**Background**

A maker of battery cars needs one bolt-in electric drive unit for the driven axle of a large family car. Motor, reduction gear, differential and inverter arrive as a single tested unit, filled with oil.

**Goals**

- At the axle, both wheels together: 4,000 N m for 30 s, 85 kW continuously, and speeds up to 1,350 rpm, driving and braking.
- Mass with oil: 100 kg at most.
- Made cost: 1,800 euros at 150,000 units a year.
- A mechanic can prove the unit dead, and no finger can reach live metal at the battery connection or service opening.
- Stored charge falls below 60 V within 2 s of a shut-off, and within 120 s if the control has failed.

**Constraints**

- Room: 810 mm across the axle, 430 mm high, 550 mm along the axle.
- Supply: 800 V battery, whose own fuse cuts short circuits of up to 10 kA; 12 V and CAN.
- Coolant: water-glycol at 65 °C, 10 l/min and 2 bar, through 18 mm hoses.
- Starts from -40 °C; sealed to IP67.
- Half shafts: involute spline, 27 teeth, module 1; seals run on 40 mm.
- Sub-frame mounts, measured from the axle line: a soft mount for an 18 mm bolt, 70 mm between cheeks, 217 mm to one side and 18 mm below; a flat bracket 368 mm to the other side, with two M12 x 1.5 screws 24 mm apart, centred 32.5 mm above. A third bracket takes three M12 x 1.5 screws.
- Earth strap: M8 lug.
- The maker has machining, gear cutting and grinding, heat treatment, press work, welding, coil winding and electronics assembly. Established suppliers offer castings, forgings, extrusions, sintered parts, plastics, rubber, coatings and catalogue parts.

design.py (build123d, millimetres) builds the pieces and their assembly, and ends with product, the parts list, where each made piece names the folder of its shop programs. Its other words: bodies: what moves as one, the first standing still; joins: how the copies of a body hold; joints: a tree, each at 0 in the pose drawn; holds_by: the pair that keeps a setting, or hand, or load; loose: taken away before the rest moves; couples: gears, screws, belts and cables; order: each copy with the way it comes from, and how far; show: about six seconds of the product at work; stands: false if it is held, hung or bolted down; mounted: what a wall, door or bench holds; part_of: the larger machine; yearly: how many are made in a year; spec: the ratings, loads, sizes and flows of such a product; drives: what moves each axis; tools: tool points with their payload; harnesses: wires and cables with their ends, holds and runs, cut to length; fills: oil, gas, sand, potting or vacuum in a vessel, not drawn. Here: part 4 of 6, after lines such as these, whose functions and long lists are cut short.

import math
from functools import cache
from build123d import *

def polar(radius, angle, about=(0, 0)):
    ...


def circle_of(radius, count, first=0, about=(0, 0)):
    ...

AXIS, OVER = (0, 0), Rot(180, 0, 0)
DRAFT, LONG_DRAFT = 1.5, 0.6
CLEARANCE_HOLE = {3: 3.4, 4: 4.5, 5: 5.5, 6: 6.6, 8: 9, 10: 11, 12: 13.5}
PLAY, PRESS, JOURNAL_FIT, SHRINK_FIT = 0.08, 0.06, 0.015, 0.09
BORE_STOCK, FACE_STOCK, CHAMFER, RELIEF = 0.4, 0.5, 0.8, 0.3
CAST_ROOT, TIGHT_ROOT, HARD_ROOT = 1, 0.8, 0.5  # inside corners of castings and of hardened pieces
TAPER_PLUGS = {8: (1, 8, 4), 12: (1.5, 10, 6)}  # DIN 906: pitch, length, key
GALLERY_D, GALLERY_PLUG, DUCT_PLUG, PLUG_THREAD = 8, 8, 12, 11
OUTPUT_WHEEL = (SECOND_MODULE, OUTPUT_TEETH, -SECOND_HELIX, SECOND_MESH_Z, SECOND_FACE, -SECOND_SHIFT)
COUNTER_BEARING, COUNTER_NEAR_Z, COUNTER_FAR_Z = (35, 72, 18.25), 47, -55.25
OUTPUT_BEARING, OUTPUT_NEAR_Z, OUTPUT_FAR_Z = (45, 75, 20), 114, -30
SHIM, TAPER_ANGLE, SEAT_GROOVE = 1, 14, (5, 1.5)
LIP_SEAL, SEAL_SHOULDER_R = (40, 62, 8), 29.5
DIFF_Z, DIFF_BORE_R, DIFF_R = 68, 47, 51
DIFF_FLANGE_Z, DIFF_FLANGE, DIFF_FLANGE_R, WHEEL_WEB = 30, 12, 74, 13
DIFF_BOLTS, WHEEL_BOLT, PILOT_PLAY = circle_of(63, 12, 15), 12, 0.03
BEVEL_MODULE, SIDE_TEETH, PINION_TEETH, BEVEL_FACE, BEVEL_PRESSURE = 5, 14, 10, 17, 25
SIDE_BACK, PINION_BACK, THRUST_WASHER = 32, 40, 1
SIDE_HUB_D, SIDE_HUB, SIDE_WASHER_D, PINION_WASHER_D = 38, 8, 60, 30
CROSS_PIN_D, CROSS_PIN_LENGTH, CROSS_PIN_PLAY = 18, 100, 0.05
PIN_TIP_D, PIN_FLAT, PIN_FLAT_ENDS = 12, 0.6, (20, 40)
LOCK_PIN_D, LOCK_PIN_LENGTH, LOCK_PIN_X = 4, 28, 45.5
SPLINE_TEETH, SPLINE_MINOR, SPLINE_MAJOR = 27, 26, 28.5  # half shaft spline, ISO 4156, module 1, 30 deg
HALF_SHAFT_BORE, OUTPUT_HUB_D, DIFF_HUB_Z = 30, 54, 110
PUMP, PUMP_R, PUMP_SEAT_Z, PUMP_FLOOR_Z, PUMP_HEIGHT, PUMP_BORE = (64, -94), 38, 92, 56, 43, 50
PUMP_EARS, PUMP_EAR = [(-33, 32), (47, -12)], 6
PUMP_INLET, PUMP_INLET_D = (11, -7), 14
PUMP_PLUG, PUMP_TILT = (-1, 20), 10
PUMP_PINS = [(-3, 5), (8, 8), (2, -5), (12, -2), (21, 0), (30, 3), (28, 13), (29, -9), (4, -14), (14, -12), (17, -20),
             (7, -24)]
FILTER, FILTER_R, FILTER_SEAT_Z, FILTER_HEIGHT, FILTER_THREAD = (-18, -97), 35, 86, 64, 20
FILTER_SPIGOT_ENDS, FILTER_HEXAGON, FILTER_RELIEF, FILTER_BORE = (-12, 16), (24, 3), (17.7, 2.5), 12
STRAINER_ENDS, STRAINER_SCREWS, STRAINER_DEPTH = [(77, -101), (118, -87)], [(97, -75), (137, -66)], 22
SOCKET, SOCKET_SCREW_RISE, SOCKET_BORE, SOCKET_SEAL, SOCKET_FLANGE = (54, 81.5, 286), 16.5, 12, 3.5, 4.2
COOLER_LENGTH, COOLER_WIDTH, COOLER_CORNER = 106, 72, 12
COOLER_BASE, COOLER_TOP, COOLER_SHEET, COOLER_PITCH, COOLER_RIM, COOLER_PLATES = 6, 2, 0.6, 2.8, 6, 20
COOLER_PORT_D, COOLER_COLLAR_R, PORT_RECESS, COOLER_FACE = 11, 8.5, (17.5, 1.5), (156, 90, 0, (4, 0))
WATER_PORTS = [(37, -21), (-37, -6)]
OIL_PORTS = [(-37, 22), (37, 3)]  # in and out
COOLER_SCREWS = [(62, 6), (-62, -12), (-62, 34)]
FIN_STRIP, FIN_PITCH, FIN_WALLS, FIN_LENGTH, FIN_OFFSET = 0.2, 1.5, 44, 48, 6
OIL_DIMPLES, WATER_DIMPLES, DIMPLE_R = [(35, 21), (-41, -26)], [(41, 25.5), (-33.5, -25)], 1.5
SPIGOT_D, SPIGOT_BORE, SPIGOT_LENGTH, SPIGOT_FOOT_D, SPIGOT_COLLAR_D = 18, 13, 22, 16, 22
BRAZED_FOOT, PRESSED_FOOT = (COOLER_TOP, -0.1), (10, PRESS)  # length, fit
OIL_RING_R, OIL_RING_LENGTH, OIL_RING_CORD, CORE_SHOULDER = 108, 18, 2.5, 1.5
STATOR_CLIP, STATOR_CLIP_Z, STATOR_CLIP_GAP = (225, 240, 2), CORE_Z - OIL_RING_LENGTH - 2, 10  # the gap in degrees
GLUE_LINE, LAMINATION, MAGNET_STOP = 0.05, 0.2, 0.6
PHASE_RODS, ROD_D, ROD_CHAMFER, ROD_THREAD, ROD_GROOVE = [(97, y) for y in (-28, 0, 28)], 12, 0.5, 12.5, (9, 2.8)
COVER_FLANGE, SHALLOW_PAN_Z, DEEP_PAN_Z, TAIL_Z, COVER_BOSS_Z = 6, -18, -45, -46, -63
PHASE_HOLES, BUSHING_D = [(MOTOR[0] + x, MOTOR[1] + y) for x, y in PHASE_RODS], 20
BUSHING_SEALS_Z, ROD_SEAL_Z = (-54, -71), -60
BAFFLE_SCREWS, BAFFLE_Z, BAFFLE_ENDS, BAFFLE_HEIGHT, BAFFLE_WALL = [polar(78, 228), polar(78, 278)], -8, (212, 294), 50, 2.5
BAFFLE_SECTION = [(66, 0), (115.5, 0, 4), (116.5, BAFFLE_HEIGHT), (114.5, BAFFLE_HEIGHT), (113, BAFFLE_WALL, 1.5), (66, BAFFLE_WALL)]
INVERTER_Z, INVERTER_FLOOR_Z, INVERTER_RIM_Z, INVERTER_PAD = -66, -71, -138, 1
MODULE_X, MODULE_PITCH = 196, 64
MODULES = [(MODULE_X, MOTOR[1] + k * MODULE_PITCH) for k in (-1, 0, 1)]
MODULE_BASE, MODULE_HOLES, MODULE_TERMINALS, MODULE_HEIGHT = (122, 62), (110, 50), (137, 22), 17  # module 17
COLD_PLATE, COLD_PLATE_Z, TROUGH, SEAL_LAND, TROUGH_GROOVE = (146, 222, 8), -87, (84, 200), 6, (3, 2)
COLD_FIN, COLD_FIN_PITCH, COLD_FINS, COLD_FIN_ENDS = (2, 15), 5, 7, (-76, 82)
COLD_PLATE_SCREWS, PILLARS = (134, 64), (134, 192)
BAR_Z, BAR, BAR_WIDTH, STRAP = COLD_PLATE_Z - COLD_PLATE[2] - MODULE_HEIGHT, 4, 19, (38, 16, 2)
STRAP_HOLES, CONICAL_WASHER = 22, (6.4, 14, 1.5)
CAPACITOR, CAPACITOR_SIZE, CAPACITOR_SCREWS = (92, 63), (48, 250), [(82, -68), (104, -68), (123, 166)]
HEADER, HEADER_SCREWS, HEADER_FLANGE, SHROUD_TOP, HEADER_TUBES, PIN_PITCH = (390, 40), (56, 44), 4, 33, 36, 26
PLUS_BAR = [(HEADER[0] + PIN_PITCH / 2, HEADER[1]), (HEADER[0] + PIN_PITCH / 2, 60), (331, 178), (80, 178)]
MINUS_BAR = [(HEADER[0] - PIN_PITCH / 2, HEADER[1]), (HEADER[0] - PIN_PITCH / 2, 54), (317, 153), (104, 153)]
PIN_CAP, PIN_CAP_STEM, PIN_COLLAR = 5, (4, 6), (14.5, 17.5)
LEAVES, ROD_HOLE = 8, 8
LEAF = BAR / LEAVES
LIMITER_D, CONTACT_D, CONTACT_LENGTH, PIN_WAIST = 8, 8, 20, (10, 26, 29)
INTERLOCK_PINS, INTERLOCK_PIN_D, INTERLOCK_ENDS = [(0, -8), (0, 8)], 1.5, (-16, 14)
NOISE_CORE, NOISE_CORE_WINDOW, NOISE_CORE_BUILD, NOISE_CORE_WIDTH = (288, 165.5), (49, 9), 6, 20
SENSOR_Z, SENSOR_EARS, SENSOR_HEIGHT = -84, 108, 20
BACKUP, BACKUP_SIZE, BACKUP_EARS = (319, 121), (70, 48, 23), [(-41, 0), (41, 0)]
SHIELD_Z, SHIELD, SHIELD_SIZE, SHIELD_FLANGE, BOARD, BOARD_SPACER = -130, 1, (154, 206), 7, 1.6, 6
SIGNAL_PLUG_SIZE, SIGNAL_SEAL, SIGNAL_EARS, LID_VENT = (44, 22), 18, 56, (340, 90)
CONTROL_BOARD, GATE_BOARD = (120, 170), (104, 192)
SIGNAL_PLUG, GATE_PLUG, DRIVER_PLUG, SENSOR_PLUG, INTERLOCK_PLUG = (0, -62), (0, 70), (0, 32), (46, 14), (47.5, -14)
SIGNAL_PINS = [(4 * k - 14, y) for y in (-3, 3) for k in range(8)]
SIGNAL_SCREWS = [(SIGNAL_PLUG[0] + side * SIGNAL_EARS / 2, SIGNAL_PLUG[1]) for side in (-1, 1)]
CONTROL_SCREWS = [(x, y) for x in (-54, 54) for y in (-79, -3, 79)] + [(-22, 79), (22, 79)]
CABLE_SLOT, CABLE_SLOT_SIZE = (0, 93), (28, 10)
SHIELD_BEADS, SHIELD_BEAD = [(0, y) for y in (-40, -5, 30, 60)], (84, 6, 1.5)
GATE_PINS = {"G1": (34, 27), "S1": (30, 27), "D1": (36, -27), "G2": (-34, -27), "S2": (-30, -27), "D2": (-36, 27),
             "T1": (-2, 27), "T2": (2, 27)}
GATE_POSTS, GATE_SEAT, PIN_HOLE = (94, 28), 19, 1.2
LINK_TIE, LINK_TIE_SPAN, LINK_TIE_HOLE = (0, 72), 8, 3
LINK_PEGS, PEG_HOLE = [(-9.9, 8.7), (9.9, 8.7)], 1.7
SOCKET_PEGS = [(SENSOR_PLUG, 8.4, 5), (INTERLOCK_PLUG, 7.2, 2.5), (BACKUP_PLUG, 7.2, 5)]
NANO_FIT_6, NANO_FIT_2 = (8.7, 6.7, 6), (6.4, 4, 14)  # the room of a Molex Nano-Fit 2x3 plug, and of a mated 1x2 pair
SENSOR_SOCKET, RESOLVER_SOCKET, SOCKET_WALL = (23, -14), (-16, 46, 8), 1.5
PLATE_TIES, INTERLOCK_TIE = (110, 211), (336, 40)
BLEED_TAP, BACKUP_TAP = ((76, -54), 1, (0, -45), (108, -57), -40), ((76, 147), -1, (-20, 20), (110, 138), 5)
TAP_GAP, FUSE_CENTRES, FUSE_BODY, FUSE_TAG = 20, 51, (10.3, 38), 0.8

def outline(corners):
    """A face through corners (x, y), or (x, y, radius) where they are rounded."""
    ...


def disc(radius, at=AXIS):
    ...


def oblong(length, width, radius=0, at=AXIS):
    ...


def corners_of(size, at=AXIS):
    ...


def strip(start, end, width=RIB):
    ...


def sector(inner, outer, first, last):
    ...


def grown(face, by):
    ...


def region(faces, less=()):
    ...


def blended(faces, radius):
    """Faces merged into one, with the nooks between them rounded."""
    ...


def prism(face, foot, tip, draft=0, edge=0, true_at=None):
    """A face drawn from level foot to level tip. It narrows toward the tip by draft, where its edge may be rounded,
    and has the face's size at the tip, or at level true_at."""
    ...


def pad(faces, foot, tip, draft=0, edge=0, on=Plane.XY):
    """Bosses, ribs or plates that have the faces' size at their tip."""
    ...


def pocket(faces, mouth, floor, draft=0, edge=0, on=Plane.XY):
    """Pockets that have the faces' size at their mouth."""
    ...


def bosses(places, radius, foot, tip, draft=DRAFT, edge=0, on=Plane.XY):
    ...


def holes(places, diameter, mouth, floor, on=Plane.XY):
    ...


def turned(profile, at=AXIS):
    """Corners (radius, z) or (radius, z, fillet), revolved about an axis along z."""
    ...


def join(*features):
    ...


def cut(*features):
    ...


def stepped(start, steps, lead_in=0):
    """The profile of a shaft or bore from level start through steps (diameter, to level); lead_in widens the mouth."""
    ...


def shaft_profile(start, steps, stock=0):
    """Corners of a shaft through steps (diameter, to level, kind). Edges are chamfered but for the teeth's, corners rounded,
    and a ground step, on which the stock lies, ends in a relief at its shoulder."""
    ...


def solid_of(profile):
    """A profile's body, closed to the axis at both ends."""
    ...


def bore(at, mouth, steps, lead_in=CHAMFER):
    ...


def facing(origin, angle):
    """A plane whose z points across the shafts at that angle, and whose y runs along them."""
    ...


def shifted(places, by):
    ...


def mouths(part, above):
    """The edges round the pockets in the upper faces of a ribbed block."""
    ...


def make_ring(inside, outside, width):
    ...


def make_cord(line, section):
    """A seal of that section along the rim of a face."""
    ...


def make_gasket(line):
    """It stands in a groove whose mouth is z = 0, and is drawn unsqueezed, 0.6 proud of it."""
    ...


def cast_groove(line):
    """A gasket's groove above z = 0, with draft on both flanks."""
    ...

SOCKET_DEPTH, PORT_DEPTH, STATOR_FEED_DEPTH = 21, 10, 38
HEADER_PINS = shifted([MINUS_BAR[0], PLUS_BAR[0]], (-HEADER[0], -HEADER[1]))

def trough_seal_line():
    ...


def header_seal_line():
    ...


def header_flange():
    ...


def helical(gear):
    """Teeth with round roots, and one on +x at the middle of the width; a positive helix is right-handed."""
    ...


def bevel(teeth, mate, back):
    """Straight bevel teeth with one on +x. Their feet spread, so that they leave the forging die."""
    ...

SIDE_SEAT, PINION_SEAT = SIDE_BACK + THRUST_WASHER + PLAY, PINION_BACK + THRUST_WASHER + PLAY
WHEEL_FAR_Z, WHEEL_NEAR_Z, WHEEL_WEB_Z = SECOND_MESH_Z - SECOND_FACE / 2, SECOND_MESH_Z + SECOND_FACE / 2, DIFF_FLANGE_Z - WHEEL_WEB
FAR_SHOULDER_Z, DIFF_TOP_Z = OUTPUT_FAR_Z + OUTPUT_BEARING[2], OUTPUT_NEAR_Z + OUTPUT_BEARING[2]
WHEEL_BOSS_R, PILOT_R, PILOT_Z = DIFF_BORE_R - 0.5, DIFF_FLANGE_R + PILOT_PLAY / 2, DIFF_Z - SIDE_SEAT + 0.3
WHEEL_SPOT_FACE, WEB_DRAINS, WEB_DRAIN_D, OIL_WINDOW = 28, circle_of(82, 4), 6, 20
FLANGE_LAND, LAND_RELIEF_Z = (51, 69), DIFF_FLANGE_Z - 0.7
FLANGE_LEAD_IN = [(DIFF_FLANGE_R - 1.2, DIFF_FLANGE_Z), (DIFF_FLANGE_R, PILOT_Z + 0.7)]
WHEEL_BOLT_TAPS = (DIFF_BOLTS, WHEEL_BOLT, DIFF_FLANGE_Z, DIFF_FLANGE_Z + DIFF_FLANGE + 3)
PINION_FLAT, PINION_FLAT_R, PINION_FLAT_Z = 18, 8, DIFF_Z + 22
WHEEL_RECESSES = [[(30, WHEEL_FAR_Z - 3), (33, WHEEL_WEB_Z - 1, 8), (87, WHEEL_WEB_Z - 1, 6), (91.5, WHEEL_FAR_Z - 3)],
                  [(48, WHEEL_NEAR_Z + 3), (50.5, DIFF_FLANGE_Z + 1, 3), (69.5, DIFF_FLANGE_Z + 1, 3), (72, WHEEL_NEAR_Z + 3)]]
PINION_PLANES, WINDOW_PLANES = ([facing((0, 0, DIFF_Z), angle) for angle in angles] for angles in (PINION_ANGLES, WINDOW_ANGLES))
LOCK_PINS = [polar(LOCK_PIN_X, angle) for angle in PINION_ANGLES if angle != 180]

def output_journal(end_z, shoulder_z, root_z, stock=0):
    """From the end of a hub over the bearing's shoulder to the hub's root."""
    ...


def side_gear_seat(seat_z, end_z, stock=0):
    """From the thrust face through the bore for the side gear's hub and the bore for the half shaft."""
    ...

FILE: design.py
@cache
def make_output_wheel():
    """Its web shuts the differential's case, whose flange it centres in a ground pilot, on a ground land; its hub is the far journal."""
    seat_z, (root_r, root_z), (inner, outer) = DIFF_Z - SIDE_SEAT, WHEEL_RECESSES[0][0], FLANGE_LAND
    with BuildPart() as wheel:
        join(helical(OUTPUT_WHEEL),
             solid_of([*output_journal(OUTPUT_FAR_Z, FAR_SHOULDER_Z, root_z), (root_r + 1, root_z), (root_r + 1, WHEEL_FAR_Z)]))
        cut(
            [turned(recess) for recess in WHEEL_RECESSES],
            solid_of([(WHEEL_BOSS_R, seat_z), (WHEEL_BOSS_R, LAND_RELIEF_Z, HARD_ROOT), (inner, LAND_RELIEF_Z, HARD_ROOT), (inner, DIFF_FLANGE_Z),
                      (outer, DIFF_FLANGE_Z), (outer, LAND_RELIEF_Z, HARD_ROOT), (PILOT_R, LAND_RELIEF_Z, HARD_ROOT), (PILOT_R, WHEEL_NEAR_Z)]),
        )
        cut(
            solid_of(side_gear_seat(seat_z, OUTPUT_FAR_Z)),
            holes(DIFF_BOLTS, CLEARANCE_HOLE[WHEEL_BOLT], DIFF_FLANGE_Z, WHEEL_WEB_Z),
            holes(WEB_DRAINS, WEB_DRAIN_D, WHEEL_NEAR_Z, WHEEL_FAR_Z),
            holes(DIFF_BOLTS, WHEEL_SPOT_FACE, WHEEL_WEB_Z - 2, WHEEL_WEB_Z),
        )
    return wheel.part


def differential_bell(stock=0):
    """The outside, from the flange's back to the hub, as corners (radius, z); the stock lies on what is turned."""
    flange_z, roof_z = DIFF_FLANGE_Z + DIFF_FLANGE, DIFF_Z + SIDE_SEAT + 6.5
    return [(DIFF_FLANGE_R + stock, flange_z), (DIFF_R + 1, flange_z, 3), (DIFF_R - 1.5, roof_z, 14), (OUTPUT_HUB_D / 2 + 3, roof_z, 1),
            (OUTPUT_HUB_D / 2 + 2.5, DIFF_HUB_Z)]


def differential_room(stock=0):
    """As cast, with pads for the pinions; the stock lies on the side gear's."""
    roof_z = DIFF_Z + SIDE_SEAT
    bell = solid_of([(DIFF_BORE_R - 1.5, DIFF_FLANGE_Z - 3), (DIFF_BORE_R - 3, roof_z + 0.5, 10), (SIDE_WASHER_D / 2 + 2, roof_z + 0.5),
                     (SIDE_WASHER_D / 2 + 1.5 - stock, roof_z - stock)])
    return bell & prism(oblong(2 * PINION_BACK - 2, 2 * PINION_BACK - 2), DIFF_FLANGE_Z - 3, roof_z + 1, DRAFT, true_at=DIFF_Z)


@cache
def make_differential_case():
    seat_z, flats = DIFF_Z + SIDE_SEAT, oblong(2 * PINION_SEAT, 2 * (PINION_FLAT + PINION_FLAT_R), PINION_FLAT_R)
    with BuildPart() as case:
        join(solid_of([*FLANGE_LEAD_IN, *differential_bell(), *output_journal(DIFF_TOP_Z, OUTPUT_NEAR_Z, DIFF_HUB_Z)[::-1]]))
        cut(
            differential_room(),
            pocket([flats, flats.rotate(Axis.Z, 90)], DIFF_FLANGE_Z, PINION_FLAT_Z),
            bore(AXIS, DIFF_FLANGE_Z, [(2 * DIFF_BORE_R, DIFF_Z - SIDE_SEAT + 1)]),
            solid_of(side_gear_seat(seat_z, DIFF_TOP_Z)),
            *(holes([AXIS], CROSS_PIN_D, DIFF_R + 2, PINION_BACK - 2, on=plane) for plane in PINION_PLANES),
            *(holes([AXIS], OIL_WINDOW, DIFF_R + 2, PINION_BACK - 2, on=plane) for plane in WINDOW_PLANES),
            holes(LOCK_PINS, LOCK_PIN_D, OUTPUT_NEAR_Z, DIFF_Z - LOCK_PIN_LENGTH / 2),
            holes(*WHEEL_BOLT_TAPS),
        )
    return case.part


def spline_corners():
    pitch = 360 / SPLINE_TEETH
    return [polar(d / 2, pitch * (k + part)) for k in range(SPLINE_TEETH)
            for d, part in ((SPLINE_MINOR, -0.36), (SPLINE_MAJOR, -0.13), (SPLINE_MAJOR, 0.13), (SPLINE_MINOR, 0.36))]


@cache
def make_side_gear():
    with BuildPart() as gear:
        join(bevel(SIDE_TEETH, PINION_TEETH, SIDE_BACK), turned(stepped(SIDE_BACK + SIDE_HUB, [(SIDE_HUB_D - PLAY, SIDE_BACK)], -0.5)))
        fillet(mouths(gear.part, SIDE_BACK - 0.1), HARD_ROOT)
        cut(pocket(outline(spline_corners()), 0, SIDE_BACK + SIDE_HUB))
    return gear.part


@cache
def make_differential_pinion():
    with BuildPart() as pinion:
        join(bevel(PINION_TEETH, SIDE_TEETH, PINION_BACK))
        cut(holes([AXIS], CROSS_PIN_D, 0, PINION_BACK))
    return pinion.part


PIN_END, PIN_SIDES = CROSS_PIN_LENGTH / 2, [facing((0, 0, 0), angle) for angle in (90, 270)]
SHORT_PIN_START, SHORT_PIN_SHOULDER = 0.5, CROSS_PIN_D / 2 + 0.5


def oil_flats(*ends):
    """They let oil into a pinion's bore, on the sides that carry no load."""
    inner, outer = PIN_FLAT_ENDS
    flats = [oblong(CROSS_PIN_D, outer - inner, 0, (0, end * (inner + outer) / 2)) for end in ends]
    return [flat for side in PIN_SIDES for flat in pocket(flats, CROSS_PIN_D, CROSS_PIN_D / 2 - PIN_FLAT, 0, HARD_ROOT, on=side)]


@cache
def make_cross_pin():
    """The hole in its middle carries the tips of the two short pins."""
    with BuildPart() as pin:
        Cylinder((CROSS_PIN_D - CROSS_PIN_PLAY) / 2, CROSS_PIN_LENGTH)
        chamfer(pin.edges().filter_by(GeomType.CIRCLE), CHAMFER)
        cut(oil_flats(1, -1), holes([(0, LOCK_PIN_X)], LOCK_PIN_D, CROSS_PIN_D, -CROSS_PIN_D, on=PIN_SIDES[0]),
            holes([AXIS], PIN_TIP_D, CROSS_PIN_D, -CROSS_PIN_D, on=facing((0, 0, 0), 0)))
    return pin.part


def short_pin_steps():
    return [(PIN_TIP_D - PLAY, SHORT_PIN_SHOULDER, "turned"), (CROSS_PIN_D - CROSS_PIN_PLAY, PIN_END, "ground")]


@cache
def make_short_pin():
    with BuildPart() as pin:
        join(solid_of(shaft_profile(SHORT_PIN_START, short_pin_steps())))
        cut(oil_flats(1), holes([(0, LOCK_PIN_X)], LOCK_PIN_D, CROSS_PIN_D, -CROSS_PIN_D, on=PIN_SIDES[0]))
    return pin.part


@cache
def make_thrust_washer(inside, outside, oil_holes):
    with BuildPart() as washer:
        add(make_ring(inside, outside, THRUST_WASHER))
        cut(holes(circle_of((inside + outside) / 4, oil_holes), 2, 0, THRUST_WASHER))
    return washer.part


def make_side_washer():
    return make_thrust_washer(SIDE_HUB_D + 2 * HARD_ROOT, SIDE_WASHER_D, 8)


def make_pinion_washer():
    return make_thrust_washer(CROSS_PIN_D + 0.2, PINION_WASHER_D, 4)


def make_output_shim():
    return make_ring(66, OUTPUT_BEARING[1] - 0.3, SHIM)


def make_counter_shim():
    return make_ring(62, COUNTER_BEARING[1] - 0.3, SHIM)


@cache
def make_baffle():
    """A trough round the foot of the output wheel, which keeps it from churning the sump."""
    with BuildPart() as baffle:
        join(turned(BAFFLE_SECTION))
        add(pocket(sector(60, 125, *BAFFLE_ENDS), 0, BAFFLE_HEIGHT, 3), mode=Mode.INTERSECT)
        cut(holes(BAFFLE_SCREWS, CLEARANCE_HOLE[5], 0, BAFFLE_WALL))
    return baffle.part


# ======== Bearings and seals

def make_ball_ring(size, inner):
    """The inner ring with balls and cage, or the outer ring."""
    bore_r, outer_r, width = size[0] / 2, size[1] / 2, size[2]
    pitch_r, ball_r, middle = (bore_r + outer_r) / 2, 0.29 * (outer_r - bore_r), width / 2
    land_r = pitch_r + (-0.6 if inner else 0.6) * ball_r
    with BuildPart() as ring:
        if inner:
            join(turned([(bore_r, 0), (land_r, 0), (land_r, width), (bore_r, width)]), turned(corners_of((2, 3), (pitch_r, middle))))
            with Locations((0, 0, middle)), PolarLocations(pitch_r, round(1.8 * pitch_r / ball_r), 16):
                Sphere(ball_r)
        else:
            join(turned([(land_r, 0), (outer_r, 0, 1), (outer_r, width, 1), (land_r, width)]))
            with Locations((0, 0, middle)):
                Torus(pitch_r, ball_r + 0.03, mode=Mode.SUBTRACT)
    return ring.part


def make_roller_ring(size, inner):
    """The inner ring with its one rib, or the outer ring with the rollers between its two."""
    bore_r, outer_r, width = size[0] / 2, size[1] / 2, size[2]
    pitch_r, roller_r, rib = (bore_r + outer_r) / 2, 0.28 * (outer_r - bore_r), 3
    race_r, land_r = pitch_r - roller_r - 0.03, pitch_r + 0.7 * roller_r
    with BuildPart() as ring:
        if inner:
            join(turned([(bore_r, 0), (race_r - 0.5, 0), (race_r, 2), (race_r, width - rib), (race_r + 1.7, width - rib),
                         (race_r + 1.7, width), (bore_r, width)]))
        else:
            join(turned([(land_r, 0), (outer_r, 0, 1), (outer_r, width, 1), (land_r, width)]),
                 bosses(circle_of(pitch_r, 13), roller_r, rib, width - rib, 0))
    return ring.part


@cache
def make_taper_ring(size, inner):
    """The cone with its rollers, or the cup; the cone's back face is z = 0."""
    bore_r, outer_r, width = size[0] / 2, size[1] / 2, size[2]
    roller_r, length = 0.22 * (outer_r - bore_r), width - 7
    along, inward = Vector(0, 0, 1).rotate(Axis.Y, -TAPER_ANGLE), Vector(-1, 0, 0).rotate(Axis.Y, -TAPER_ANGLE)
    race = Vector(outer_r - 2, 0, 3)
    race_end = race + along * ((width - 3) / along.Z)
    heel = race + along * 2 + inward * (roller_r + 0.03)
    root = heel + inward * (roller_r - 0.3) - along * 0.3
    toe = root + along * (length + 0.6)
    roller = Solid.make_cylinder(roller_r, length, Plane(heel, z_dir=along))
    count = round(2.3 * heel.X / roller_r)
    with BuildPart() as ring:
        if inner:
            join(turned([(bore_r, 0), (root.X + 2, 0), (root.X + 2, root.Z), (root.X, root.Z), (toe.X, toe.Z),
                         (toe.X, width - 1), (bore_r, width - 1)]),
                 [roller.rotate(Axis.Z, 360 * (k + 0.5) / count) for k in range(count)])
        else:
            join(turned([(race.X, 3), (outer_r, 3), (outer_r, width, 1), (race_end.X, width)]))
    return ring.part


@cache
def make_lip_seal():
    lip, seat, width = LIP_SEAL[0] / 2, LIP_SEAL[1] / 2, LIP_SEAL[2]
    with BuildPart() as seal:
        join(turned([(seat, 0), (seat, width), (lip + 1, width), (lip, 2.5), (lip + 1, 1), (lip + 3, 1), (lip + 3, width - 2),
                     (seat - 2, width - 2), (seat - 2, 0)]))
    return seal.part


O_RINGS = {"Rod O-ring": (9, 2), "Bushing O-ring": (17, 2), "Cooler O-ring": (13, 2), "Pump O-ring": (46, 2.5),
           "Socket O-ring": (9.5, 1.5), "Post O-ring": (10, 2),
           "Crown O-ring": (229, OIL_RING_CORD), "Weld end O-ring": (232, OIL_RING_CORD)}


@cache
def make_o_ring(name):
    inside, cord = O_RINGS[name]
    with BuildPart() as ring:
        Torus((inside + cord) / 2, cord / 2)
    return ring.part


def make_stator_circlip():
    """Pliers close it by the holes in its ends."""
    (inside, outside, thickness), end = STATOR_CLIP, STATOR_CLIP_GAP / 2
    with BuildPart() as clip:
        join(pad(sector(inside / 2, outside / 2, end, 360 - end), 0, thickness))
        cut(holes([polar(inside / 2 + 3, side * (end + 2)) for side in (1, -1)], 3, 0, thickness))
    return clip.part


# ======== Oil circuit

def cooler_outline(grow=0):
    return oblong(COOLER_LENGTH + 2 * grow, COOLER_WIDTH + 2 * grow, COOLER_CORNER + grow)


@cache
def cooler_tray(for_oil, rim=COOLER_RIM):
    """It nests in the one below. Collars lead the other fluid through it to the next tray; dimples prop that tray beyond the fin."""
    sheet, bend = COOLER_SHEET, 2 * COOLER_SHEET
    flare, slope = math.asin(sheet / COOLER_PITCH), math.radians(35)
    shift, flank = sheet * math.tan(slope / 2), (COOLER_PITCH - sheet) / math.tan(slope)
    collars, dimples = (WATER_PORTS, OIL_DIMPLES) if for_oil else (OIL_PORTS, WATER_DIMPLES)
    with BuildPart() as tray:
        join(prism(cooler_outline(), rim, 0, math.degrees(flare), bend + sheet))
        cut(prism(cooler_outline(), rim, sheet, math.degrees(flare), bend, true_at=COOLER_PITCH))
        for places, top_r in ((collars, COOLER_COLLAR_R), (dimples, DIMPLE_R)):
            foot_r = top_r + flank
            above = [(0, COOLER_PITCH), (top_r, COOLER_PITCH, bend + sheet), (foot_r, sheet, bend), (foot_r + 1, sheet), (foot_r + 1, 0), (0, 0)]
            beneath = [(0, COOLER_PITCH - sheet), (top_r - shift, COOLER_PITCH - sheet, bend), (foot_r - shift, 0, bend + sheet),
                       (foot_r + 1, 0), (foot_r + 1, -1), (0, -1)]
            join([turned(above, place) for place in places])
            cut([turned(beneath, place) for place in places])
    return tray.part


@cache
def make_cooler_plate(for_oil):
    with BuildPart() as plate:
        add(cooler_tray(for_oil))
        cut(holes(WATER_PORTS + OIL_PORTS, COOLER_PORT_D, 0, COOLER_PITCH))
    return plate.part


def make_oil_plate():
    return make_cooler_plate(True)


def make_water_plate():
    return make_cooler_plate(False)


@cache
def make_cooler_fin():
    """Offset strips, in every layer of oil and of water."""
    height, half = COOLER_PITCH - COOLER_SHEET, FIN_STRIP / 2
    upper, lower = [], []
    for k in range(-1, FIN_WALLS + 1):
        x, way = k * FIN_PITCH, -1 if k % 2 else 1
        upper += [(x - way * half, FIN_STRIP), (x - way * half, height)][::way]
        lower += [(x + way * half, 0), (x + way * half, height - FIN_STRIP)][::way]
    with BuildPart() as fin:
        wave = extrude(Plane.XZ * outline(upper + lower[::-1]), FIN_OFFSET, dir=(0, 1, 0), mode=Mode.PRIVATE)
        join([Pos(k % 2 * FIN_PITCH / 2, k * FIN_OFFSET) * wave for k in range(FIN_LENGTH // FIN_OFFSET)])
        with Locations((-half, 0)):
            Box((FIN_WALLS - 1) * FIN_PITCH + FIN_STRIP, FIN_LENGTH, height, align=Align.MIN, mode=Mode.INTERSECT)
    return fin.part


@cache
def make_cooler_base():
    ears = [strip(screw, (0.7 * screw[0], 0.8 * screw[1]), 16) for screw in COOLER_SCREWS]
    with BuildPart() as base:
        join(pad(blended([oblong(COOLER_LENGTH + 3, COOLER_WIDTH + 7, COOLER_CORNER, (0, 4)), *ears], 4), 0, COOLER_BASE))
        cut(holes(COOLER_SCREWS, CLEARANCE_HOLE[5], 0, COOLER_BASE), holes(OIL_PORTS, COOLER_PORT_D, 0, COOLER_BASE))
    return base.part


@cache
def make_cooler_top():
    with BuildPart() as top:
        join(pad(cooler_outline(), 0, COOLER_TOP))
        cut(holes(WATER_PORTS, SPIGOT_FOOT_D, 0, COOLER_TOP))
    return top.part


def spigot_profile(foot, fit):
    """From the foot over the collar, which stands on z = 0, to the bead for an 18 mm coolant hose."""
    radius, foot_r, tip = SPIGOT_D / 2, (SPIGOT_FOOT_D + fit) / 2, SPIGOT_LENGTH
    return [(foot_r - 0.3, -foot), (foot_r, 0.5 - foot), (foot_r, 0), (SPIGOT_COLLAR_D / 2, 0), (SPIGOT_COLLAR_D / 2, 2.5),
            (radius, 3.5), (radius, tip - 6.5), (radius + 0.9, tip - 5, 1), (radius - 0.6, tip)]


@cache
def make_spigot(foot, fit):
    with BuildPart() as spigot:
        join(turned([(SPIGOT_BORE / 2, -foot), *spigot_profile(foot, fit), (SPIGOT_BORE / 2, SPIGOT_LENGTH)]))
    return spigot.part


def make_cooler_spigot():
    return make_spigot(*BRAZED_FOOT)


def make_inverter_spigot():
    return make_spigot(*PRESSED_FOOT)


@cache
def make_strainer():
    """A cup with a slotted floor; its rim, z = 0, seats on the case wall round the pump's inlet."""
    start, end = (Vector(*point) for point in STRAINER_ENDS)
    across = (end - start).normalized().rotate(Axis.Z, 90) * 6
    middles = [start + (end - start) * (k / 11) for k in range(12)]
    ears = [strip(screw, tuple(root)[:2], 13) for screw, root in zip(STRAINER_SCREWS, (middles[7], end))]
    with BuildPart() as strainer:
        join(pad(strip(*STRAINER_ENDS, 22), 0, -STRAINER_DEPTH, DRAFT, 3), pad(ears, 0, -2.5))
        cut(
            pocket(strip(*STRAINER_ENDS, 19), 0, 2 - STRAINER_DEPTH, DRAFT, 1),
            pocket([strip(tuple(m - across)[:2], tuple(m + across)[:2], 1.5) for m in middles], -STRAINER_DEPTH, 3 - STRAINER_DEPTH),
            holes(STRAINER_SCREWS, CLEARANCE_HOLE[5], 0, -2.5),
        )
    return strainer.part


@cache
def make_filter_spigot():  # M20 x 1.5 at both ends
    (start, end), (across_flats, collar), (relief_d, relief) = FILTER_SPIGOT_ENDS, FILTER_HEXAGON, FILTER_RELIEF
    with BuildPart() as spigot:
        join(turned(stepped(start, [(FILTER_THREAD, -relief), (relief_d, collar + relief), (FILTER_THREAD, end)], -1)))
        chamfer(spigot.edges().sort_by(Axis.Z)[-1], 1)
        join(pad(hexagon(across_flats), 0, collar))
        cut(holes([AXIS], FILTER_BORE, start, end))
    return spigot.part


@cache
def make_filter():
    """Spin-on can; its gasket stands on z = 0."""
    with BuildPart() as can:
        join(turned([(0, 4), (28, 4), (28, 0), (33, 0), (33, 2), (FILTER_R + 1, 2, 1), (FILTER_R + 1, 8, 0.5), (FILTER_R, 9),
                     (FILTER_R, FILTER_HEIGHT, 9), (0, FILTER_HEIGHT)]))
        cut(
            holes([AXIS], FILTER_THREAD, 4, 16),
            holes(circle_of(21, 8), 6, 4, 16),
            pocket(disc(FILTER_R - 1.5), 16, FILTER_HEIGHT - 1.5, 0, 7.5),
        )
    return can.part


PUMP_PLUG_PLANE = Plane(origin=(*PUMP_PLUG, PUMP_HEIGHT), x_dir=(*polar(1, PUMP_TILT), 0), z_dir=(0, 0, 1))
PUMP_NOSE, PUMP_SEAL_Z = PUMP_FLOOR_Z - PUMP_SEAT_Z, -8


def pump_plug_outline(grow=0):
    return grown(outline([(-14.5, -6.5, 2), (14.5, -6.5, 6), (14.5, 6.5, 6), (-14.5, 6.5, 2)]), grow + 0.5)


@cache
def make_pump_case():
    """Motor, controller and gerotor housing; the ears lie on z = 0."""
    top = PUMP_HEIGHT
    steps = [(PUMP_BORE - 0.1, PUMP_NOSE + 1.5), (40, PUMP_NOSE + 13), (PUMP_BORE - 0.1, PUMP_SEAL_Z - 1.7),
             (46, PUMP_SEAL_Z + 1.7), (PUMP_BORE - 0.1, 0), (60, 14), (2 * PUMP_R - 4, top - 16)]
    with BuildPart() as pump:
        join(
            turned(stepped(PUMP_NOSE, steps)),
            turned([(0, top - 16), (PUMP_R, top - 16), (PUMP_R, top - 4, 1), (PUMP_R - 4, top - 4),
                    (PUMP_R - 4.5, top, 1.5), (0, top)]),
            pad([strip(AXIS, ear, 15) for ear in PUMP_EARS], 0, PUMP_EAR),
            pad([oblong(4, 7, 1, (PUMP_R - 0.5, 0)).rotate(Axis.Z, a) for a in (28, 62, 160, 285)], top - 15, top - 5),
            bosses(PUMP_PINS, 1.8, top - 1, top + 5, 4, 0.8),
            pad([blended([disc(10.5, (-13, -13)), disc(8, (-19, -1))], 3),
                 outline([(-1, -9, 2), (21, -6, 4), (23, -24, 4), (8, -30, 8), (-7, -28, 1), (0, -21, 4)])], top - 1, top + 2, 5),
            pad([strip((-19, y), (-6, y + 2), 1.8) for y in (-10, -15, -20)], top, top + 4),
            pad(pump_plug_outline(), -1, 10, on=PUMP_PLUG_PLANE),
            bosses([(20, 9)], 4, top - 1, top + 3, 0, 1),
            # The vent's square cover, and the ends of the connector's frame
            pad(oblong(7, 8, 0.5, (-21.5, -3)), top + 1, top + 3),
            pad([oblong(3, 10, 1, (x, 0)) for x in (-19.5, 19.5)], -4, 5, on=PUMP_PLUG_PLANE),
        )
        cut(
            holes(PUMP_EARS, CLEARANCE_HOLE[6], 0, PUMP_EAR),
            holes([AXIS], 32, PUMP_NOSE + 3, PUMP_NOSE + 16),
            holes([AXIS], 8, PUMP_NOSE + 16, 10),
            holes([PUMP_INLET], 10, PUMP_NOSE, PUMP_NOSE + 6),
            holes([AXIS], GALLERY_D, 21, 0, on=facing((0, 0, PUMP_NOSE + 8), 180)),
            pocket(pump_plug_outline(-1.5), 10, 2, on=PUMP_PLUG_PLANE),
        )
    return pump.part


@cache
def make_pump_rotor():
    with BuildPart() as rotor:
        join(pad(blended([disc(6.5), *(disc(2.5, lobe) for lobe in circle_of(6.5, 6))], 1.5), PUMP_NOSE + 4, PUMP_NOSE + 15.9),
             bosses([AXIS], 3.97, PUMP_NOSE + 4, 9.9, 0))
    return rotor.part


@cache
def make_taper_plug(size):
    _, length, key = TAPER_PLUGS[size]
    with BuildPart() as plug:
        join(shank(size, length))
        cut(pocket(hexagon(key), 0, -length / 2))
    return plug.part


@cache
def make_vent(thread, length, head_d, height):
    with BuildPart() as vent:
        with BuildSketch():
            RegularPolygon(head_d / 2 + 0.5, 6, major_radius=False)
        extrude(amount=3)
        join(turned(stepped(-length, [(thread, 0)], -0.6)), bosses([AXIS], head_d / 2, 3, height, 0, 1.5))
        cut(holes([AXIS], 5, -length, height - 2))
    return vent.part


# ======== Transport caps

@cache
def make_output_cap():
    """Its flange lies on z = 0, and its plug sticks in the lip seal; the cross is the grip."""
    plug_r = LIP_SEAL[0] / 2
    with BuildPart() as cap:
        join(turned([(0, -12), (plug_r - 3, -12), (plug_r + 0.15, -8), (plug_r + 0.35, 0), (plug_r + 1.5, 3.5),
                     (34.5, 3.5), (35, 0), (39.5, 0), (39.3, 1.5), (36.4, 1.5), (36, 5, 1), (plug_r + 0.3, 5, 0.8),
                     (plug_r - 1.15, 0), (plug_r - 1.35, -7.4), (plug_r - 3.8, -10.5), (0, -10.5)]),
             pad([strip(polar(15.5, a), polar(-15.5, a), 1) for a in (5, 95)], -11, 2, 1))
    return cap.part


@cache
def make_round_cap(inside, outside, height):
    """Pushed over a stub whose tip is z = 0."""
    with BuildPart() as cap:
        join(bosses([AXIS], outside / 2, 1.5 - height, 1.5, 2, 1.5))
        cut(holes([AXIS], inside, -height, 0))
    return cap.part


@cache
def make_pump_cap():
    with BuildPart() as cap:
        join(pad(pump_plug_outline(2), -6, 4, 0, 1))
        cut(pocket(pump_plug_outline(-PRESS / 2), -6, 0), pocket(pump_plug_outline(-2), 4, 1))
    return cap.part


@cache
def make_socket_cap():
    with BuildPart() as cap:
        join(pad(oblong(14, 17, 4), 0, 2.5), pad(oblong(7 + PRESS, 11 + PRESS, 2), -6, 0), pad(oblong(3, 10, 1.2), 2.5, 13, 3))
    return cap.part


@cache
def make_signal_socket():
    """For resolver and thermistor; its flange lies on z = 0. The spigot, in which its leads are potted, reaches through the wall."""
    spigot = [(SOCKET_BORE - 0.2, -SOCKET_SEAL - 1), (O_RINGS["Socket O-ring"][0], 1 - SOCKET_SEAL), (SOCKET_BORE - 0.2, 0)]
    with BuildPart() as socket:
        join(pad(oblong(37, 16, 4, (4, 0)), 0, SOCKET_FLANGE), pad(oblong(10, 14, 3), SOCKET_FLANGE, 19),
             turned(stepped(-SOCKET_DEPTH, spigot, -0.5)))
        cut(pocket(oblong(7, 11, 2), 19, 8), holes([(SOCKET_SCREW_RISE, 0)], CLEARANCE_HOLE[4], 0, SOCKET_FLANGE))
    return socket.part


# ======== Inverter. Its pieces are drawn from the face that they sit on, downward.

MODULE_ROWS = [(0, k * MODULE_PITCH) for k in (-1, 0, 1)]
MODULE_TAPS = ([hole for row in MODULE_ROWS for hole in corners_of(MODULE_HOLES, row)], 5, -COLD_PLATE[2], 2)
TIE_TAPS = (corners_of(PLATE_TIES), 4, -COLD_PLATE[2], 2)
GATE_SCREWS = [post for row in MODULE_ROWS for post in corners_of(GATE_POSTS, row)]
LINK_TIE_HOLES = [(LINK_TIE[0] + side * LINK_TIE_SPAN / 2, LINK_TIE[1]) for side in (-1, 1)]
COLD_FIN_PLACES = [side * (6.5 + COLD_FIN_PITCH * k) for side in (-1, 1) for k in range(COLD_FINS)[::side]]


def cold_plate_profile(stock=0):
    """The extruded section as corners (x, z): fins taper to their tips, and stock lies on the faces that are milled."""
    half, land, (thickness, height) = COLD_PLATE[0] / 2, TROUGH[0] / 2, COLD_FIN
    fins = [(x + across, z) for x in COLD_FIN_PLACES[::-1] for across, z in
            ((0.6 * thickness, FACE_STOCK), (0.4 * thickness, height), (-0.4 * thickness, height), (-0.6 * thickness, FACE_STOCK))]
    right = [(half, -COLD_PLATE[2] - stock), (half, stock), *([] if stock else [(land - 2, 0), (land - 2, FACE_STOCK)])]
    return [*right, *fins, *((-x, z) for x, z in right[::-1])]


@cache
def make_cold_plate():
    """Tapped as sink 17 for three modules, which sit on thermal paste; the fins stand in the housing's trough."""
    first, last = COLD_FIN_ENDS
    with BuildPart() as plate:
        extrude(Plane.XZ * outline(cold_plate_profile()), COLD_PLATE[1] / 2, both=True)
        cut(
            pocket([oblong(COLD_PLATE[0], 50, 0, (0, y)) for y in (first - 25, last + 25)], COLD_FIN[1], 0),
            holes(*MODULE_TAPS), holes(*TIE_TAPS),
            holes(corners_of(COLD_PLATE_SCREWS) + corners_of(PILLARS), CLEARANCE_HOLE[5], 0, -COLD_PLATE[2]),
        )
    return plate.part


def make_trough_seal():
    return make_cord(trough_seal_line(), disc(1.25))


@cache
def make_power_module():
    """Half bridge in the 17 mm package: DC terminals at -x, the phase at +x."""
    with BuildPart() as module:
        join(
            pad(oblong(*MODULE_BASE, 3), 0, -MODULE_HEIGHT),
            pad([oblong(17, 18, 2, terminal) for terminal in corners_of((135, MODULE_TERMINALS[1]))], -4, -MODULE_HEIGHT),
            bosses(corners_of(GATE_POSTS), 2.5, -MODULE_HEIGHT, -GATE_SEAT, 0),
            bosses([(x, -y) for x, y in GATE_PINS.values()], 0.5, -MODULE_HEIGHT, -GATE_SEAT - 3, 0),
        )
        cut(
            holes(corners_of(MODULE_HOLES), CLEARANCE_HOLE[5], 0, -3),
            holes(corners_of(MODULE_HOLES), 10, -3, -MODULE_HEIGHT),
            holes(corners_of(MODULE_TERMINALS), 6, -MODULE_HEIGHT, -5.5),
            holes(corners_of(GATE_POSTS), 1.7, -GATE_SEAT, 7 - GATE_SEAT),
        )
    return module.part


DC_TERMINALS = [(x, y) for module in MODULES for x, y in corners_of(MODULE_TERMINALS, module) if x < MODULE_X]
AC_TERMINALS = shifted(DC_TERMINALS, (MODULE_TERMINALS[0], 0))
LINK_TERMINALS = shifted(DC_TERMINALS, (-STRAP_HOLES, 0))
FROM_CAPACITOR = (-CAPACITOR[0], -CAPACITOR[1])
CAPACITOR_TERMINALS = shifted([*LINK_TERMINALS, PLUS_BAR[-1], MINUS_BAR[-1]], FROM_CAPACITOR)

CAPACITOR_TOP = BAR_Z - SENSOR_Z


def tap_posts(tap):
    """The link's minus, the dead post at the fuse's outlet, and the link's plus."""
    (x, y), way, *_ = tap
    return [(x, y + way * reach) for reach in (0, TAP_GAP, TAP_GAP + FUSE_CENTRES)]


TAP_POSTS = shifted(tap_posts(BLEED_TAP) + tap_posts(BACKUP_TAP), FROM_CAPACITOR)


@cache
def make_capacitor():
    ears, case_top = shifted(CAPACITOR_SCREWS, FROM_CAPACITOR), CAPACITOR_TOP + 2
    bridges = [Pos(*FROM_CAPACITOR, case_top) * Pos(*place) * Rot(0, 0, turn) for *_, place, turn in (BLEED_TAP, BACKUP_TAP)]
    with BuildPart() as capacitor:
        join(
            pad(oblong(*CAPACITOR_SIZE, 4), INVERTER_FLOOR_Z - SENSOR_Z - 1, case_top),
            pad([strip(ear, (0.6 * ear[0], 0.9 * ear[1]), 12) for ear in ears], 0, -4),
            bosses(CAPACITOR_TERMINALS, 7, case_top, CAPACITOR_TOP, 0),
            bosses(TAP_POSTS, 5.5, case_top, CAPACITOR_TOP, 0),
            [bridge * OVER * tie_bridge() for bridge in bridges],
        )
        cut(holes(ears, CLEARANCE_HOLE[5], 0, -4), holes(CAPACITOR_TERMINALS, 6, CAPACITOR_TOP, CAPACITOR_TOP + 12),
            holes(TAP_POSTS, 5, CAPACITOR_TOP, CAPACITOR_TOP + 11))
    return capacitor.part


@cache
def make_link_strap():
    with BuildPart() as strap:
        with BuildSketch():
            RectangleRounded(*STRAP[:2], 3)
            with GridLocations(STRAP_HOLES, 0, 2, 1):
                Circle(CLEARANCE_HOLE[6] / 2, mode=Mode.SUBTRACT)
        extrude(amount=-STRAP[2])
    return strap.part


def make_dc_bar(path):
    path = shifted(path, (-path[0][0], -path[0][1]))
    with BuildPart() as bar:
        with BuildSketch():
            with BuildLine():
                FilletPolyline(*path, radius=BAR_WIDTH)
                offset(amount=BAR_WIDTH / 2)
            make_face()
            with Locations(path[0], path[-1]):
                Circle(CLEARANCE_HOLE[6] / 2, mode=Mode.SUBTRACT)
        extrude(amount=-BAR)
    return bar.part


def make_plus_bar():
    return make_dc_bar(PLUS_BAR)


def make_minus_bar():
    return make_dc_bar(MINUS_BAR)


ROD_REACH = PHASE_HOLES[1][0] - AC_TERMINALS[0][0]


def make_phase_bar(corners, rod_y):
    """One leaf, from a module's two phase terminals, on x = 0, to a rod. The pack of soft leaves gives to the rod's length,
    and the wide hole takes up the rod's place."""
    terminals = [(0, side * MODULE_TERMINALS[1] / 2) for side in (1, -1)]
    with BuildPart() as bar:
        join(pad(outline(corners), LEAF / 2, -LEAF / 2))
        cut(holes(terminals, CLEARANCE_HOLE[6], BAR, -BAR), holes([(ROD_REACH, rod_y)], ROD_HOLE, BAR, -BAR))
    return bar.part


@cache
def make_middle_phase_bar():
    return make_phase_bar([(-9.5, -20.5, 3), (7, -20.5, 3), (12, -9.5, 3), (32, -9.5, 8),
                           (32, 9.5, 8), (12, 9.5, 3), (7, 20.5, 3), (-9.5, 20.5, 3)], 0)


@cache
def make_outer_phase_bar():
    rod_y = PHASE_RODS[2][1] - MODULE_PITCH
    return make_phase_bar([(-9.5, 20.5, 3), (-9.5, -20.5, 3), (13, -20.5, 5), (13, rod_y - 9.5, 9),
                           (32, rod_y - 9.5, 9), (32, 0, 10), (14, 20.5, 8)], rod_y)


CORE_PLANE = facing((*NOISE_CORE, BAR_Z - BAR / 2), 180)


@cache
def make_core_sleeve():
    """Slid over both DC bars, it keeps them apart and carries the noise core against its collar."""
    reach, collar_z = NOISE_CORE_WIDTH / 2 + 8, -NOISE_CORE_WIDTH / 2
    bars = [(side * (PLUS_BAR[-1][1] - MINUS_BAR[-1][1]) / 2, 0) for side in (-1, 1)]
    window = oblong(*NOISE_CORE_WINDOW, 3)
    hollows = [*(oblong(BAR_WIDTH, BAR, 0, bar) for bar in bars), oblong(2.4, BAR, 1)]
    with BuildPart() as sleeve:
        join(
            pocket(window, collar_z, reach, LONG_DRAFT),
            pocket(window, collar_z, -reach, LONG_DRAFT),
            pocket(grown(window, 2.5), collar_z, collar_z - 2, 3),
        )
        cut(pad(hollows, reach, 0, LONG_DRAFT), pad(hollows, -reach, 0, LONG_DRAFT))
    return sleeve.part


@cache
def make_noise_core():
    window = oblong(*NOISE_CORE_WINDOW, 3)
    with BuildPart() as core:
        join(pad(region([grown(window, NOISE_CORE_BUILD)], [grown(window, GLUE_LINE)]), -NOISE_CORE_WIDTH / 2, NOISE_CORE_WIDTH / 2))
    return core.part


PIN_SHOULDER = INVERTER_Z + HEADER_FLANGE - BAR_Z
PIN_TIP = PIN_SHOULDER + CONTACT_LENGTH
SHROUD_WIDTH, LEVER_PEG_Z = 30, 20


def header_inserts():
    return [*(Pos(*pin, BAR_Z - INVERTER_Z) * header_pin_blank() for pin in HEADER_PINS),
            *(Pos(*pin, INTERLOCK_ENDS[0]) * make_interlock_pin() for pin in INTERLOCK_PINS)]


@cache
def make_header():
    """The battery plug's shroud stands above the flange, with pegs for the plug's lever; two tubes carry the pins to the bars.
    The rib at the plus end keys the plug. Collars and the pins' caps keep a finger from the contacts (IPXXB)."""
    collar_z, key_x = HEADER_FLANGE + CONTACT_LENGTH + PIN_CAP, (PIN_PITCH + SHROUD_WIDTH) / 2
    with BuildPart() as header:
        join(
            pocket(header_flange(), 0, HEADER_FLANGE, 1, 1),
            pad(strip(*HEADER_PINS, SHROUD_WIDTH), HEADER_FLANGE, SHROUD_TOP, 1),
            pad(oblong(4, 2.5, 0.6, (key_x + 0.5, 0)), HEADER_FLANGE, SHROUD_TOP, 1),
            bosses(HEADER_PINS, ROD_D / 2 + 2, 0, -HEADER_TUBES, 1),
            bosses(INTERLOCK_PINS, 2.2, 0, INTERLOCK_ENDS[0] + 7, 1),
            *(bosses([AXIS], 2, SHROUD_WIDTH / 2 - 1, SHROUD_WIDTH / 2 + 4, 3, 0.5, on=facing((0, 0, LEVER_PEG_Z), a)) for a in (90, 270)),
        )
        cut(
            pocket(strip(*HEADER_PINS, SHROUD_WIDTH - 4), SHROUD_TOP, HEADER_FLANGE, 1, 0.8),
            cast_groove(header_seal_line()),
            holes(corners_of(HEADER_SCREWS), LIMITER_D, 0, HEADER_FLANGE),
        )
        join(bosses(HEADER_PINS, PIN_COLLAR[1] / 2, HEADER_FLANGE, collar_z, LONG_DRAFT))
        cut(pocket([disc(PIN_COLLAR[0] / 2, pin) for pin in HEADER_PINS], collar_z, HEADER_FLANGE, LONG_DRAFT))
        cut(header_inserts())
    return header.part


def make_header_gasket():
    return make_gasket(header_seal_line())


def header_pin_profile():
    """The waist anchors it in the header."""
    waist_d, low, high = PIN_WAIST
    steps = [(ROD_D, low), (waist_d, high), (ROD_D, PIN_SHOULDER), (CONTACT_D, PIN_TIP)]
    return stepped(0, steps, -0.3)


def header_pin_blank():
    return turned(header_pin_profile())


@cache
def make_header_pin():
    with BuildPart() as pin:
        join(header_pin_blank())
        cut(holes([AXIS], 6, 0, ROD_THREAD), holes([AXIS], PIN_CAP_STEM[0], PIN_TIP, PIN_TIP - PIN_CAP_STEM[1] - 1))
    return pin.part


@cache
def make_pin_cap():
    """The insulating tip of a header pin; it also leads the plug's contact on."""
    stem_d, stem = PIN_CAP_STEM
    with BuildPart() as cap:
        join(pocket(disc(CONTACT_D / 2), 0, PIN_CAP, 10, 1.5), turned(stepped(-stem, [(stem_d - 2 * GLUE_LINE, 0)], -0.4)))
    return cap.part


@cache
def make_interlock_pin():
    """Shorter than the power pins, so that the loop opens first as the plug is pulled."""
    with BuildPart() as pin:
        with BuildSketch():
            Circle(INTERLOCK_PIN_D / 2)
        extrude(amount=INTERLOCK_ENDS[1] - INTERLOCK_ENDS[0])
    return pin.part


@cache
def make_current_sensor():
    """Its socket faces the lid, beside the ends of the phase bars."""
    ears, (across, along, depth), (x, y) = [(0, -SENSOR_EARS / 2), (0, SENSOR_EARS / 2)], NANO_FIT_6, SENSOR_SOCKET
    with BuildPart() as sensor:
        join(pad(oblong(26, 90, 5), 0, -SENSOR_HEIGHT, 0, 1.5), pad(strip(*ears, 11), 0, -4),
             pad(grown(oblong(along + 8, across, 0, (x - 4, y)), SOCKET_WALL), -8, -SENSOR_HEIGHT))
        cut(holes([(0, y) for _, y in PHASE_RODS], ROD_D + 2, 0, -SENSOR_HEIGHT), holes(ears, CLEARANCE_HOLE[4], 0, -4),
            pocket(oblong(along, across, 0, SENSOR_SOCKET), -SENSOR_HEIGHT, depth - SENSOR_HEIGHT))
    return sensor.part


@cache
def make_resistor():
    with BuildPart() as resistor:
        join(pad(oblong(16, 21, 1, (0, 5)), 0, -5))
        cut(holes([AXIS], CLEARANCE_HOLE[4], 0, -5))
    return resistor.part


def make_backup_supply():
    """Fed by the link, it keeps controller and drivers alive without the car's 12 V. The second discharge resistor is potted in it,
    and sheds its heat to the housing's floor through a patch of heat-conducting filler."""
    length, width, height = BACKUP_SIZE
    with BuildPart() as supply:
        join(pad(oblong(length, width, 2), 7, 7 - height, 0, 1), pad(strip(*BACKUP_EARS, 11), 0, -4))
        cut(holes(BACKUP_EARS, CLEARANCE_HOLE[4], 0, -4))
    return supply.part


@cache
def make_phase_bushing():
    """Leads a rod through gear cover and inverter floor, which trap its collar."""
    body, groove = BUSHING_D - 0.3, BUSHING_D - 3
    near, far = BUSHING_SEALS_Z
    ends = (DEEP_PAN_Z + 15, SENSOR_Z + 2)
    steps = [(body, near + 1.4), (groove, near - 1.4), (body, COVER_BOSS_Z), (BUSHING_D + 4, INVERTER_Z), (body, far + 1.4),
             (groove, far - 1.4), (body, ends[1])]
    with BuildPart() as bushing:
        join(turned(stepped(ends[0], steps, -0.8)))
        chamfer(bushing.edges().sort_by(Axis.Z)[0], 0.8)
        cut(*(bosses([AXIS], ROD_D / 2 + 0.05, end, COVER_BOSS_Z, LONG_DRAFT) for end in ends))
    return bushing.part


@cache
def make_gate_board():
    with BuildPart() as board:
        join(pad(oblong(*GATE_BOARD, 3), 0, BOARD))
        cut(
            holes([pin for row in MODULE_ROWS for pin in shifted(GATE_PINS.values(), row)], PIN_HOLE, 0, BOARD),
            holes(GATE_SCREWS, 2.4, 0, BOARD),
            holes(LINK_TIE_HOLES, LINK_TIE_HOLE, 0, BOARD),
            holes(shifted(LINK_PEGS, DRIVER_PLUG), PEG_HOLE, 0, BOARD),
        )
    return board.part


@cache
def make_control_board():
    pegs = [(x + reach, y + side * span / 2) for (x, y), reach, span in SOCKET_PEGS for side in (-1, 1)]
    with BuildPart() as board:
        join(pad(oblong(*CONTROL_BOARD, 3), 0, BOARD))
        cut(holes(CONTROL_SCREWS + SIGNAL_SCREWS, 3.2, 0, BOARD), holes(shifted(SIGNAL_PINS, SIGNAL_PLUG), PIN_HOLE, 0, BOARD),
            holes(pegs + shifted(LINK_PEGS, GATE_PLUG), PEG_HOLE, 0, BOARD))
    return board.part


def shield_holes():
    return [*(disc(CLEARANCE_HOLE[5] / 2, pillar) for pillar in corners_of(PILLARS)),
            *(disc(2.1, standoff) for standoff in CONTROL_SCREWS + SIGNAL_SCREWS), oblong(*CABLE_SLOT_SIZE, 4, CABLE_SLOT)]


@cache
def make_shield():
    """It screens the controller from the power stage and carries it; flanges and beads keep it from drumming."""
    half, (length, width, height) = SHIELD_SIZE[0] / 2, SHIELD_BEAD
    right = [(half, 0, 2 * SHIELD), (half, SHIELD_FLANGE, 0), (half - SHIELD, SHIELD_FLANGE, 0), (half - SHIELD, SHIELD, SHIELD)]
    beads = [oblong(length, width, 2, bead) for bead in SHIELD_BEADS]
    with BuildPart() as shield:
        extrude(Plane.XZ * outline([*right, *((-x, z, r) for x, z, r in right[::-1])]), SHIELD_SIZE[1] / 2, both=True)
        join(pad(beads, SHIELD, SHIELD + height, 45))
        cut(pad(beads, 0, height, 45), pocket(shield_holes(), 0, SHIELD))
    return shield.part


@cache
def make_grommet():
    slot = oblong(*CABLE_SLOT_SIZE, 4)
    with BuildPart() as grommet:
        join(pad(slot, 0, SHIELD), pad(grown(slot, 2), 0, -1.5, 0, 0.8), pad(grown(slot, 2), SHIELD, SHIELD + 1.5, 0, 0.8))
        cut(pocket(grown(slot, -1.2), -2, 3))
    return grommet.part


def signal_plug_outline(grow):
    return grown(oblong(*SIGNAL_PLUG_SIZE, 6), grow)
